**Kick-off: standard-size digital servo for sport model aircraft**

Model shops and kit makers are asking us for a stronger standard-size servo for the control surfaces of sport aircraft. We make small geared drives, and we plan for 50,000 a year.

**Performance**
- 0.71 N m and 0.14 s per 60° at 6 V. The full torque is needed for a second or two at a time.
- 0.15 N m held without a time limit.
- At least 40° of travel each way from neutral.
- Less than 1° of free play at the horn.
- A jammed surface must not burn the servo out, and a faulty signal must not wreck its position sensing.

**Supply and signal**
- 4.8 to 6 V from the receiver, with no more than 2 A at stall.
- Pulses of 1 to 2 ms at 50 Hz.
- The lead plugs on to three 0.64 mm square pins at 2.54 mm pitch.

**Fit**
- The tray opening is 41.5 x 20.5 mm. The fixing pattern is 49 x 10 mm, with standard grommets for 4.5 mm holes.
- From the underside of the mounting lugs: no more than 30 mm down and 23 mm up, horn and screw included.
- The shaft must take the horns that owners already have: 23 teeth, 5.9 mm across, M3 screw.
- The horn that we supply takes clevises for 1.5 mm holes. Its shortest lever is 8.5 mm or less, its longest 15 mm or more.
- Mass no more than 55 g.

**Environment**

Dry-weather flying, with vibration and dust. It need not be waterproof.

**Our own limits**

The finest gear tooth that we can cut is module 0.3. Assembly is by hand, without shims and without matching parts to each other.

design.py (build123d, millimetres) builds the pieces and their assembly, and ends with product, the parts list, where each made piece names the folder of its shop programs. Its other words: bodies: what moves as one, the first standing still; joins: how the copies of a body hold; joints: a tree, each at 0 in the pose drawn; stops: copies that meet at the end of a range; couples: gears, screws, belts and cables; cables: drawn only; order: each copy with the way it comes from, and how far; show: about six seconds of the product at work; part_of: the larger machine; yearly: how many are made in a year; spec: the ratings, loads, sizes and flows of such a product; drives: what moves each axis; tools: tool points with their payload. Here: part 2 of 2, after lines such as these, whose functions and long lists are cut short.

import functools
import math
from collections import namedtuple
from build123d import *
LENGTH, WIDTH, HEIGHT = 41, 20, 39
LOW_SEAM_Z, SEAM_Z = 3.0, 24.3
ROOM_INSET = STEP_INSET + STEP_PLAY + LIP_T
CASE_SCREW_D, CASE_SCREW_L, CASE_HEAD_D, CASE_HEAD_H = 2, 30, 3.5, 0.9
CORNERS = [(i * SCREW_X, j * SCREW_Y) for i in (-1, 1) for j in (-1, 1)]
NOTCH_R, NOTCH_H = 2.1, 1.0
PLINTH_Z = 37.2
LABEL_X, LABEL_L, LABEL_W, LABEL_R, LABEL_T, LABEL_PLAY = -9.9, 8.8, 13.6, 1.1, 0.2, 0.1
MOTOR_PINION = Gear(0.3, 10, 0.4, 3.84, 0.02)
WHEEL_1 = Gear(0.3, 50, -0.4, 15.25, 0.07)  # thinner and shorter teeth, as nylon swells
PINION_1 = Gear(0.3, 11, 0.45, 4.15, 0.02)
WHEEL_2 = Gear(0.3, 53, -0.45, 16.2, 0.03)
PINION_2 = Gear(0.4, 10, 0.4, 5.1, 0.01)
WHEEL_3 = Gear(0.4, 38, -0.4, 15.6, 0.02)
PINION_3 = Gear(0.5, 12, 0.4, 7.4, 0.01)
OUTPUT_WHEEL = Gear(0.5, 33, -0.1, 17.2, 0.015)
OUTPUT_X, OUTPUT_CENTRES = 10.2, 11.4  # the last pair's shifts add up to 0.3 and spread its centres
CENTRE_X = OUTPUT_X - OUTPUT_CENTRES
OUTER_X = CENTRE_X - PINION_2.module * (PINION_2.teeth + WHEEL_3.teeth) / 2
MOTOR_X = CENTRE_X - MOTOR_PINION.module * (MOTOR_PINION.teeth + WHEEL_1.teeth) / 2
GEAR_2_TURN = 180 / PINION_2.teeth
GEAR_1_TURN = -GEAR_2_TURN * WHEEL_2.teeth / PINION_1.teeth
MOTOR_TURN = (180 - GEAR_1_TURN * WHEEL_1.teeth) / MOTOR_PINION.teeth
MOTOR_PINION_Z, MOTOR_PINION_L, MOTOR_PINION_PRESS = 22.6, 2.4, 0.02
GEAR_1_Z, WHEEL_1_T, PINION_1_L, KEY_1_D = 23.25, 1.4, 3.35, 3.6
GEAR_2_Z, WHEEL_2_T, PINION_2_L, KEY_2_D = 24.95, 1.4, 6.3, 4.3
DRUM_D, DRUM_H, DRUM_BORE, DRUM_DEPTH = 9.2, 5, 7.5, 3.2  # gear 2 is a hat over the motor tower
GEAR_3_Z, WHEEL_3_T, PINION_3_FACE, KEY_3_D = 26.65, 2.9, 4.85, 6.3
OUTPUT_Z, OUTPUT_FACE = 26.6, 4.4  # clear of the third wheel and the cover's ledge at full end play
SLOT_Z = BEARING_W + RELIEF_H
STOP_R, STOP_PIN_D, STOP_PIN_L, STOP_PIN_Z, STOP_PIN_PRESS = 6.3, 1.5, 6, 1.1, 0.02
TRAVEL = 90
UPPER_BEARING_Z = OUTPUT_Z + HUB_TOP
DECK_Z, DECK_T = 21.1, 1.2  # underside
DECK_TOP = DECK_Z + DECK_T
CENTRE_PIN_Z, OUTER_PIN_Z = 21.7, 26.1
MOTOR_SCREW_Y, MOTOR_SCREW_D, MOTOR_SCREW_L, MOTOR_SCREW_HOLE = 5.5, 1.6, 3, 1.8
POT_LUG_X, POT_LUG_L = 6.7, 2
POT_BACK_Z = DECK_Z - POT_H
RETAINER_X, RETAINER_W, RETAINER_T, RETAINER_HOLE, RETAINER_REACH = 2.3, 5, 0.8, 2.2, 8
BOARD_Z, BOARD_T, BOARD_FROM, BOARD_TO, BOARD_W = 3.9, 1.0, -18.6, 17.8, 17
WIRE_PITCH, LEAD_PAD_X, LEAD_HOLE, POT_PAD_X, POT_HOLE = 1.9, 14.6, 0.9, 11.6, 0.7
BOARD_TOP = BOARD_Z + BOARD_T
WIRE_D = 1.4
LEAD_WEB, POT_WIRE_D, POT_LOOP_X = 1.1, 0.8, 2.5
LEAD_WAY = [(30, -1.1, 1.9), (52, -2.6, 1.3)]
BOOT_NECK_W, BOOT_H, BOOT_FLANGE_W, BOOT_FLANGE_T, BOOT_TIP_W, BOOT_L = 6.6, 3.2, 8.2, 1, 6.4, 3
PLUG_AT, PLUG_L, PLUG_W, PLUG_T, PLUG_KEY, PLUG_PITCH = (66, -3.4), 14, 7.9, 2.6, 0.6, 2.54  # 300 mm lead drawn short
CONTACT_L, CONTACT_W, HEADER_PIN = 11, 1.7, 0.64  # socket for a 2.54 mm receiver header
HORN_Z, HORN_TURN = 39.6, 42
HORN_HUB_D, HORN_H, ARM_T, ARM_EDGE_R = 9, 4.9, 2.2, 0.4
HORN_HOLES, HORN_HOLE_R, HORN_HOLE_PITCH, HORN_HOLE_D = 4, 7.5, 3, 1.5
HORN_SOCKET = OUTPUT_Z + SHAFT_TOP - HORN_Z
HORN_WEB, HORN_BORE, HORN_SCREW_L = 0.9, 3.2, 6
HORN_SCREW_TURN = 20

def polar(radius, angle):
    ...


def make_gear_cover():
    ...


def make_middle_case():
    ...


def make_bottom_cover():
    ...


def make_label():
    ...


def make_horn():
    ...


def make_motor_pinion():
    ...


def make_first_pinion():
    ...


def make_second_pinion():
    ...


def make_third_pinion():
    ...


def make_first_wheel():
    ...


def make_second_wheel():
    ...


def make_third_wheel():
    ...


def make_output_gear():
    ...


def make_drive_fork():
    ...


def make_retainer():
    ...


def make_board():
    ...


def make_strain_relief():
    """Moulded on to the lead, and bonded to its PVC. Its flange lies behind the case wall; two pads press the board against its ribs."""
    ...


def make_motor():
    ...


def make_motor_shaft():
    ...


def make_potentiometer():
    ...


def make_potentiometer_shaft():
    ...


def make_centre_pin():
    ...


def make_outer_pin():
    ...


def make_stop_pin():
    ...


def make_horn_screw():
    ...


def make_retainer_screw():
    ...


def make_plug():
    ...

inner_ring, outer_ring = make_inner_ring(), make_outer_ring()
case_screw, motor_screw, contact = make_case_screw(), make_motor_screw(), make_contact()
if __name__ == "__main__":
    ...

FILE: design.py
    assembly = Compound(children=[
        Location((0, 0, 0)) * make_middle_case(),  # Middle case-1
        Location((0, 0, 0)) * make_gear_cover(),  # Gear cover-1
        Location((0, 0, 0)) * make_bottom_cover(),  # Bottom cover-1
        *[Location((x, y, NOTCH_H), (180, 0, 0)) * case_screw for x, y in CORNERS],  # Case screw
        Location((LABEL_X, 0, PLINTH_Z - LABEL_T)) * make_label(),  # Label-1
        Location((MOTOR_X, 0, DECK_Z)) * make_motor(),  # Motor-1
        Location((MOTOR_X, 0, DECK_Z)) * make_motor_shaft(),  # Motor shaft-1
        *[Location((MOTOR_X, side * MOTOR_SCREW_Y, DECK_TOP)) * motor_screw for side in (-1, 1)],  # Motor screw
        Location((MOTOR_X, 0, MOTOR_PINION_Z), (0, 0, MOTOR_TURN)) * make_motor_pinion(),  # Motor pinion-1
        Location((CENTRE_X, 0, CENTRE_PIN_Z)) * make_centre_pin(),  # Centre pin-1
        Location((OUTER_X, 0, OUTER_PIN_Z)) * make_outer_pin(),  # Outer pin-1
        Location((CENTRE_X, 0, GEAR_1_Z), (0, 0, GEAR_1_TURN)) * make_first_wheel(),  # First wheel-1
        Location((CENTRE_X, 0, GEAR_1_Z), (0, 0, GEAR_1_TURN)) * make_first_pinion(),  # First pinion-1
        Location((OUTER_X, 0, GEAR_2_Z), (0, 0, GEAR_2_TURN)) * make_second_wheel(),  # Second wheel-1
        Location((OUTER_X, 0, GEAR_2_Z + DRUM_DEPTH), (0, 0, GEAR_2_TURN)) * make_second_pinion(),  # Second pinion-1
        Location((CENTRE_X, 0, GEAR_3_Z + PINION_3_FACE)) * make_third_wheel(),  # Third wheel-1
        Location((CENTRE_X, 0, GEAR_3_Z)) * make_third_pinion(),  # Third pinion-1
        Location((OUTPUT_X, 0, OUTPUT_Z)) * make_output_gear(),  # Output gear-1
        Location((OUTPUT_X, 0, OUTPUT_Z + SLOT_Z)) * make_drive_fork(),  # Drive fork-1
        Location((OUTPUT_X + STOP_R, 0, OUTPUT_Z + STOP_PIN_Z)) * make_stop_pin(),  # Stop pin-1
        *[Location((OUTPUT_X, 0, z)) * inner_ring for z in (OUTPUT_Z, UPPER_BEARING_Z)],  # Bearing inner ring
        *[Location((OUTPUT_X, 0, z)) * outer_ring for z in (OUTPUT_Z, UPPER_BEARING_Z)],  # Bearing outer ring
        Location((OUTPUT_X, 0, HORN_Z), (0, 0, HORN_TURN)) * make_horn(),  # Horn-1
        Location((OUTPUT_X, 0, HORN_Z + HORN_SOCKET + HORN_WEB), (0, 0, HORN_SCREW_TURN)) * make_horn_screw(),  # Horn screw-1
        Location((OUTPUT_X, 0, DECK_Z)) * make_potentiometer(),  # Potentiometer-1
        Location((OUTPUT_X, 0, DECK_Z)) * make_potentiometer_shaft(),  # Potentiometer shaft-1
        Location((RETAINER_X, 0, POT_BACK_Z - RETAINER_T)) * make_retainer(),  # Retainer-1
        Location((RETAINER_X, 0, POT_BACK_Z - RETAINER_T), (180, 0, 0)) * make_retainer_screw(),  # Retainer screw-1
        Location((0, 0, BOARD_TOP), (180, 0, 0)) * make_board(),  # Control board-1
        Location((LENGTH / 2, 0, LOW_SEAM_Z)) * make_strain_relief(),  # Strain relief-1
        Location((*PLUG_AT, PLUG_T / 2)) * make_plug(),  # Plug-1
        *[Location((PLUG_AT[0] + PLUG_L - 1, PLUG_AT[1] + k * PLUG_PITCH, PLUG_T / 2)) * contact for k in (-1, 0, 1)],  # Plug contact
    ])


def lead_wire(k, finish):
    """One wire of the flat lead, from its hole in the board to its contact in the plug."""
    along = [1, 0, 0]
    return {"d": WIRE_D, "finish": finish, "through": [
        ["case", [LEAD_PAD_X, k * WIRE_PITCH, BOARD_Z - WIRE_D / 2], along],
        ["case", [LENGTH / 2 - ROOM_INSET - BOOT_FLANGE_T, k * WIRE_D, LOW_SEAM_Z], along],
        ["case", [LENGTH / 2 + BOOT_L, k * WIRE_D, LOW_SEAM_Z], along],
        *[["case", [x, y + k * WIRE_D, z], [1, -0.08, -0.03]] for x, y, z in LEAD_WAY],
        ["case", [PLUG_AT[0] - 7, PLUG_AT[1] + 0.2 + k * WIRE_D, PLUG_T / 2], along],
        ["case", [PLUG_AT[0], PLUG_AT[1] + k * PLUG_PITCH, PLUG_T / 2], along],
        ["case", [PLUG_AT[0] + PLUG_L - 1 - CONTACT_L, PLUG_AT[1] + k * PLUG_PITCH, PLUG_T / 2], along]]}


def pot_wire(k, finish):
    """One wire from a lug of the potentiometer to the board, 34 long: it is soldered with both outside the case, and then folds into a loop."""
    y, lug_x, lug_z = k * WIRE_PITCH, OUTPUT_X + POT_LUG_X, POT_BACK_Z - POT_LUG_L
    bend = (lug_z - BOARD_TOP) / 4
    return {"d": POT_WIRE_D, "finish": finish, "through": [
        ["case", [lug_x, y, lug_z], [0, 0, -1]],
        ["case", [lug_x - bend, y, lug_z - bend], [-1, 0, 0]],
        ["case", [POT_LOOP_X, y, lug_z - bend], [-1, 0, 0]],
        ["case", [POT_LOOP_X - bend, y, lug_z - 2 * bend], [0, 0, -1]],
        ["case", [POT_LOOP_X, y, BOARD_TOP + bend], [1, 0, 0]],
        ["case", [POT_PAD_X - bend, y, BOARD_TOP + bend], [1, 0, 0]],
        ["case", [POT_PAD_X, y, BOARD_TOP], [0, 0, -1]]]}


def hinge(name, x, z):
    return {"name": name, "type": "hinge", "on": "case", "moves": name, "at": [x, 0, z], "axis": [0, 0, 1]}


def mesh(follows, drive, pinion, wheel, between):
    return {"follows": follows, "drive": drive, "ratio": -wheel.teeth / pinion.teeth, "between": between}


ABOVE, BELOW = [0, 0, 1], [0, 0, -1]
MOTOR = "brushed DC motor 17 x 16, three-pole, 6 V, 19000 rpm, 4.5 mN m and 1.7 A at stall"
POTENTIOMETER = "servo potentiometer 11 mm, 5k linear, 220 degrees, flatted shaft 3"
BEARING = "ball bearing MR106 6 x 10 x 2.5"
PLUG = "servo plug, 3 sockets at 2.54 mm, keyed, gold plated, 3 A"
RATED_TORQUE, STALL_TORQUE, SPEED = 0.71, 0.76, 60 / 0.14
OUTER_HOLE_R = HORN_HOLE_R + (HORN_HOLES - 1) * HORN_HOLE_PITCH
OUTER_HOLE = polar(OUTER_HOLE_R, math.radians(HORN_TURN)) + Vector(OUTPUT_X, 0, HORN_Z + HORN_H)

product = {
    "name": "Digital aircraft servo",
    "yearly": 50000,
    "part_of": "model aircraft",
    "pieces": {
        "Middle case": {"folder": "middle_case", "material": "PA6-GF30", "finish": "#2c2e2d plastic"},
        "Gear cover": {"folder": "gear_cover", "material": "PA6-GF30", "finish": "#2c2e2d plastic"},
        "Bottom cover": {"folder": "bottom_cover", "material": "PA6-GF30", "finish": "#2c2e2d plastic"},
        "Label": {"folder": "label", "material": "PET", "finish": "#161616 plastic"},
        "Horn": {"folder": "horn", "material": "PA6", "finish": "#ececea plastic"},
        "Motor pinion": {"folder": "motor_pinion", "material": "brass C360", "finish": "brass"},
        "First wheel": {"folder": "first_wheel", "material": "PA6", "finish": "white plastic"},
        "First pinion": {"folder": "first_pinion", "material": "brass C360", "finish": "brass"},
        "Second wheel": {"folder": "second_wheel", "material": "aluminium 7075-T6", "finish": "aluminium"},
        "Second pinion": {"folder": "second_pinion", "material": "brass C360", "finish": "brass"},
        "Third wheel": {"folder": "third_wheel", "material": "aluminium 7075-T6", "finish": "aluminium"},
        "Third pinion": {"folder": "third_pinion", "material": "brass C360", "finish": "brass"},
        "Output gear": {"folder": "output_gear", "material": "brass C360", "finish": "brass"},
        "Drive fork": {"folder": "drive_fork", "material": "acetal (POM)", "finish": "white plastic"},
        "Retainer": {"folder": "retainer", "material": "stainless steel 304", "finish": "stainless steel"},
        "Control board": {"folder": "control_board", "material": "FR4", "finish": "green plastic"},
        "Strain relief": {"folder": "strain_relief", "material": "TPU", "finish": "black rubber"},
        "Motor": {"bought": MOTOR, "material": "steel", "finish": "zinc steel", "grams": 14.5, "threads": [
            {"male": False, "d": MOTOR_SCREW_D, "pitch": 0.35, "from": [0, side * MOTOR_SCREW_Y, 0], "to": [0, side * MOTOR_SCREW_Y, -MOTOR_SCREW_L]} for side in (-1, 1)]},
        "Motor shaft": {"bought": MOTOR, "material": "steel", "finish": "steel", "grams": 0.3},
        "Potentiometer": {"bought": POTENTIOMETER, "material": "PBT", "finish": "black plastic", "grams": 1.0},
        "Potentiometer shaft": {"bought": POTENTIOMETER, "material": "steel", "finish": "steel", "grams": 0.7},
        "Bearing inner ring": {"bought": BEARING, "material": "bearing steel", "finish": "ground steel", "grams": 0.2},
        "Bearing outer ring": {"bought": BEARING, "material": "bearing steel", "finish": "ground steel", "grams": 0.35},
        "Centre pin": {"bought": "needle roller 2 x 13.8 G2, sort 0/-2, flat ends, length h13, steel, DIN 5402-3", "material": "hardened steel, 60 HRC", "finish": "ground steel", "grams": 0.34},
        "Outer pin": {"bought": "needle roller 1.5 x 9.8 G2, sort 0/-2, flat ends, length h13, steel, DIN 5402-3", "material": "hardened steel, 60 HRC", "finish": "ground steel", "grams": 0.14},
        "Stop pin": {"bought": "hardened dowel pin 1.5 m6 x 6, steel, ISO 8734", "material": "hardened steel, 60 HRC", "finish": "ground steel", "grams": 0.08},
        "Case screw": {"bought": "thread-forming screw for plastics 2 x 30, low pan head, cross recess", "material": "steel", "finish": "zinc steel", "grams": 0.6, "threads": [
            {"male": True, "d": CASE_SCREW_D, "pitch": -0.8, "from": [0, 0, 8 - CASE_SCREW_L], "to": [0, 0, -CASE_SCREW_L]}]},
        "Retainer screw": {"bought": "TAPPING 2x6"},
        # The motor's and the horn's screws go in with removable thread lock, which is not listed as a join
        "Motor screw": {"bought": "ISO7045 M1.6x3"},
        "Horn screw": {"bought": "ISO7045 M3x6", "finish": "blackened steel"},
        "Plug": {"bought": PLUG, "material": "PA66", "finish": "black plastic", "grams": 0.2},
        "Plug contact": {"bought": PLUG, "material": "phosphor bronze", "finish": "gold", "grams": 0.06},
    },
    # The upper bearing is a slip fit on both rings, captive between the hub's shoulder and the cover; its inner ring is taken to turn with the shaft
    "bodies": {
        "case": ["Middle case-1"],
        "output": ["Output gear-1", "Drive fork-1", "Stop pin-1", "Horn-1", "Horn screw-1", "Bearing outer ring-1", "Bearing inner ring-2", "Potentiometer shaft-1"],
        "gear 3": ["Third wheel-1", "Third pinion-1"],
        "gear 2": ["Second wheel-1", "Second pinion-1"],
        "gear 1": ["First wheel-1", "First pinion-1"],
        "rotor": ["Motor shaft-1", "Motor pinion-1"],
    },
    "joins": [
        ["Motor pinion-1", "Motor shaft-1", "press"],
        ["First wheel-1", "First pinion-1", "overmould"],
        ["Second pinion-1", "Second wheel-1", "press"],
        ["Third pinion-1", "Third wheel-1", "press"],
        ["Centre pin-1", "Middle case-1", "press"],
        ["Outer pin-1", "Middle case-1", "press"],
        ["Stop pin-1", "Output gear-1", "press"],
        ["Drive fork-1", "Output gear-1", "press"],
        ["Horn-1", "Output gear-1", "press"],
        ["Bearing outer ring-1", "Output gear-1", "press"],
        ["Control board-1", "Motor-1", "solder"],
        ["Label-1", "Gear cover-1", "glue"],
    ],
    "joints": [
        {**hinge("output", OUTPUT_X, UPPER_BEARING_Z), "range": [-TRAVEL, TRAVEL]},
        hinge("gear 3", CENTRE_X, GEAR_3_Z),
        hinge("gear 2", OUTER_X, GEAR_2_Z + DRUM_H),
        hinge("gear 1", CENTRE_X, GEAR_1_Z),
        hinge("rotor", MOTOR_X, DECK_Z),
    ],
    # A receiver commands about half of this travel; the stops lie beyond it
    "stops": [{"joint": "output", "at": end, "between": ["Stop pin-1", "Gear cover-1"]} for end in (-TRAVEL, TRAVEL)],
    "couples": [
        mesh("gear 3", "output", PINION_3, OUTPUT_WHEEL, ["Third pinion-1", "Output gear-1"]),
        mesh("gear 2", "gear 3", PINION_2, WHEEL_3, ["Second pinion-1", "Third wheel-1"]),
        mesh("gear 1", "gear 2", PINION_1, WHEEL_2, ["First pinion-1", "Second wheel-1"]),
        mesh("rotor", "gear 1", MOTOR_PINION, WHEEL_1, ["Motor pinion-1", "First wheel-1"]),
    ],
    # 4.5 mN m, less 3.5% for bridge, shunt and lead, x 252 x 0.69 (greased, friction 0.15) = 0.76 N m at stall, and 0.60 at 4.8 V;
    # 19,000 rpm, less 4% for the train's drag, / 252 = 72 rpm.
    # Such servos are rated by the torque that they hold for seconds; without a time limit this one holds 0.2 N m (0.45 A, 0.7 W in the motor).
    "drives": [{"joint": "output", "by": ["Motor-1", "Motor shaft-1"], "rated": RATED_TORQUE, "peak": STALL_TORQUE, "speed": round(SPEED), "brake": False}],
    # The payload is the pushrod's pull at the rated torque, which acts in the horn's plane and not downward
    "tools": [{"on": "Horn-1", "at": list(OUTER_HOLE), "payload_kg": round(72 / OUTER_HOLE_R, 1)}],
    # Rails: V+, 4.8 to 6 V and 1.7 A at stall, from the receiver by the red and brown wires (24 AWG) to J1;
    #        3.3 V, 10 mA, from regulator U2 for controller U1 and the potentiometer.
    # Command: 1 to 2 ms pulses at 50 Hz by the orange wire to J1 and U1.
    # Motor: bridge Q1 to Q4 (4 A) with level shifters Q5 and Q6; its tags are soldered into the holes of M1.
    # Overload: U1 reads the motor's current at shunt R8. It allows stall current for 3 s, then holds the current to 0.45 A rms
    #           until the load eases, and shuts the bridge above 3.5 A (a shorted motor).
    # Potentiometer: three wires to the holes of RV1; the wiper goes to U1's converter. There is no brake and no stop button.
    # U1 is programmed at pad TP1; its position-control program is no part of this design
    "cables": [
        lead_wire(1, "#5a4a40 plastic"), lead_wire(0, "#c8202c plastic"), lead_wire(-1, "#e8893a plastic"),
        pot_wire(1, "black plastic"), pot_wire(0, "blue plastic"), pot_wire(-1, "red plastic"),
    ],
    "order": [
        {"put": ["Middle case-1"]},
        {"group": "motor", "steps": [{"put": ["Motor-1", "Motor shaft-1"]}, {"put": ["Motor pinion-1"], "from": ABOVE, "travel": 5}]},
        {"put": ["@motor"], "from": BELOW, "travel": 26},
        {"put": ["Motor screw-1", "Motor screw-2"], "from": ABOVE, "travel": 12},
        # Potentiometer and lead are soldered to the board beforehand; the board hangs beside the case on its wires while the retainer is screwed in
        {"put": ["Potentiometer-1", "Potentiometer shaft-1"], "from": BELOW, "travel": 32},
        {"put": ["Retainer-1"], "from": BELOW, "travel": 16},
        {"put": ["Retainer screw-1"], "from": BELOW, "travel": 20},
        {"put": ["Control board-1"], "from": BELOW, "travel": 8},
        # Strain relief and plug are fast on the lead and come with the board
        {"put": ["Strain relief-1"], "from": BELOW, "travel": 6},
        {"put": ["Plug-1", "Plug contact-1", "Plug contact-2", "Plug contact-3"], "from": ABOVE, "travel": 10},
        # Grease, 0.3 g in all (synthetic, NLGI 2, with PTFE), goes on both pins, and on each gear's teeth and end faces as it is fitted
        {"put": ["Centre pin-1", "Outer pin-1"], "from": ABOVE, "travel": 12},
        # The first wheel is moulded on to its pinion, not pushed on
        {"group": "gear 1", "steps": [{"put": ["First pinion-1"]}, {"put": ["First wheel-1"], "from": BELOW, "travel": 4}]},
        {"put": ["@gear 1"], "from": ABOVE, "travel": 15},
        {"group": "gear 2", "steps": [{"put": ["Second wheel-1"]}, {"put": ["Second pinion-1"], "from": ABOVE, "travel": 5}]},
        {"put": ["@gear 2"], "from": ABOVE, "travel": 13},
        {"group": "output", "steps": [
            {"put": ["Output gear-1"]},
            {"put": ["Stop pin-1"], "from": ABOVE, "travel": 17},
            {"put": ["Drive fork-1"], "from": BELOW, "travel": 9},
            {"put": ["Bearing outer ring-1", "Bearing inner ring-1"], "from": BELOW, "travel": 5}]},
        # The potentiometer is set to its middle; the fork's mouth then turns its flats into line
        {"put": ["@output"], "from": ABOVE, "travel": 12},
        {"group": "gear 3", "steps": [{"put": ["Third pinion-1"]}, {"put": ["Third wheel-1"], "from": ABOVE, "travel": 5}]},
        {"put": ["@gear 3"], "from": ABOVE, "travel": 18},
        {"put": ["Bearing outer ring-2", "Bearing inner ring-2"], "from": ABOVE, "travel": 10},
        {"put": ["Gear cover-1"], "from": ABOVE, "travel": 21},
        {"put": ["Bottom cover-1"], "from": BELOW, "travel": 8},
        {"put": [f"Case screw-{k}" for k in range(1, 5)], "from": BELOW, "travel": 34},
        {"put": ["Label-1"], "from": ABOVE, "travel": 8},
        {"put": ["Horn-1"], "from": ABOVE, "travel": 8},
        {"put": ["Horn screw-1"], "from": ABOVE, "travel": 10},
    ],
    "show": [
        {"move": {"output": 45}, "seconds": 0.8},
        {"move": {"output": -45}, "seconds": 1.2},
        {"move": {"output": TRAVEL}, "seconds": 1.4},
        {"move": {"output": -TRAVEL}, "seconds": 1.6},
        {"move": {"output": 0}, "seconds": 1},
    ],
    # The case is not sealed against water, at the shaft or at the lead
    "spec": {
        "grams": 54,
        "volts": 6,
        "watts": 10,
        "loads": [
            {"joint": "output", "newton_metres": STALL_TORQUE},
            {"on": "Horn-1", "newtons": round(1000 * STALL_TORQUE / OUTER_HOLE_R), "way": list(polar(1, math.radians(HORN_TURN + 90))), "at": list(OUTER_HOLE)},
        ],
    },
}
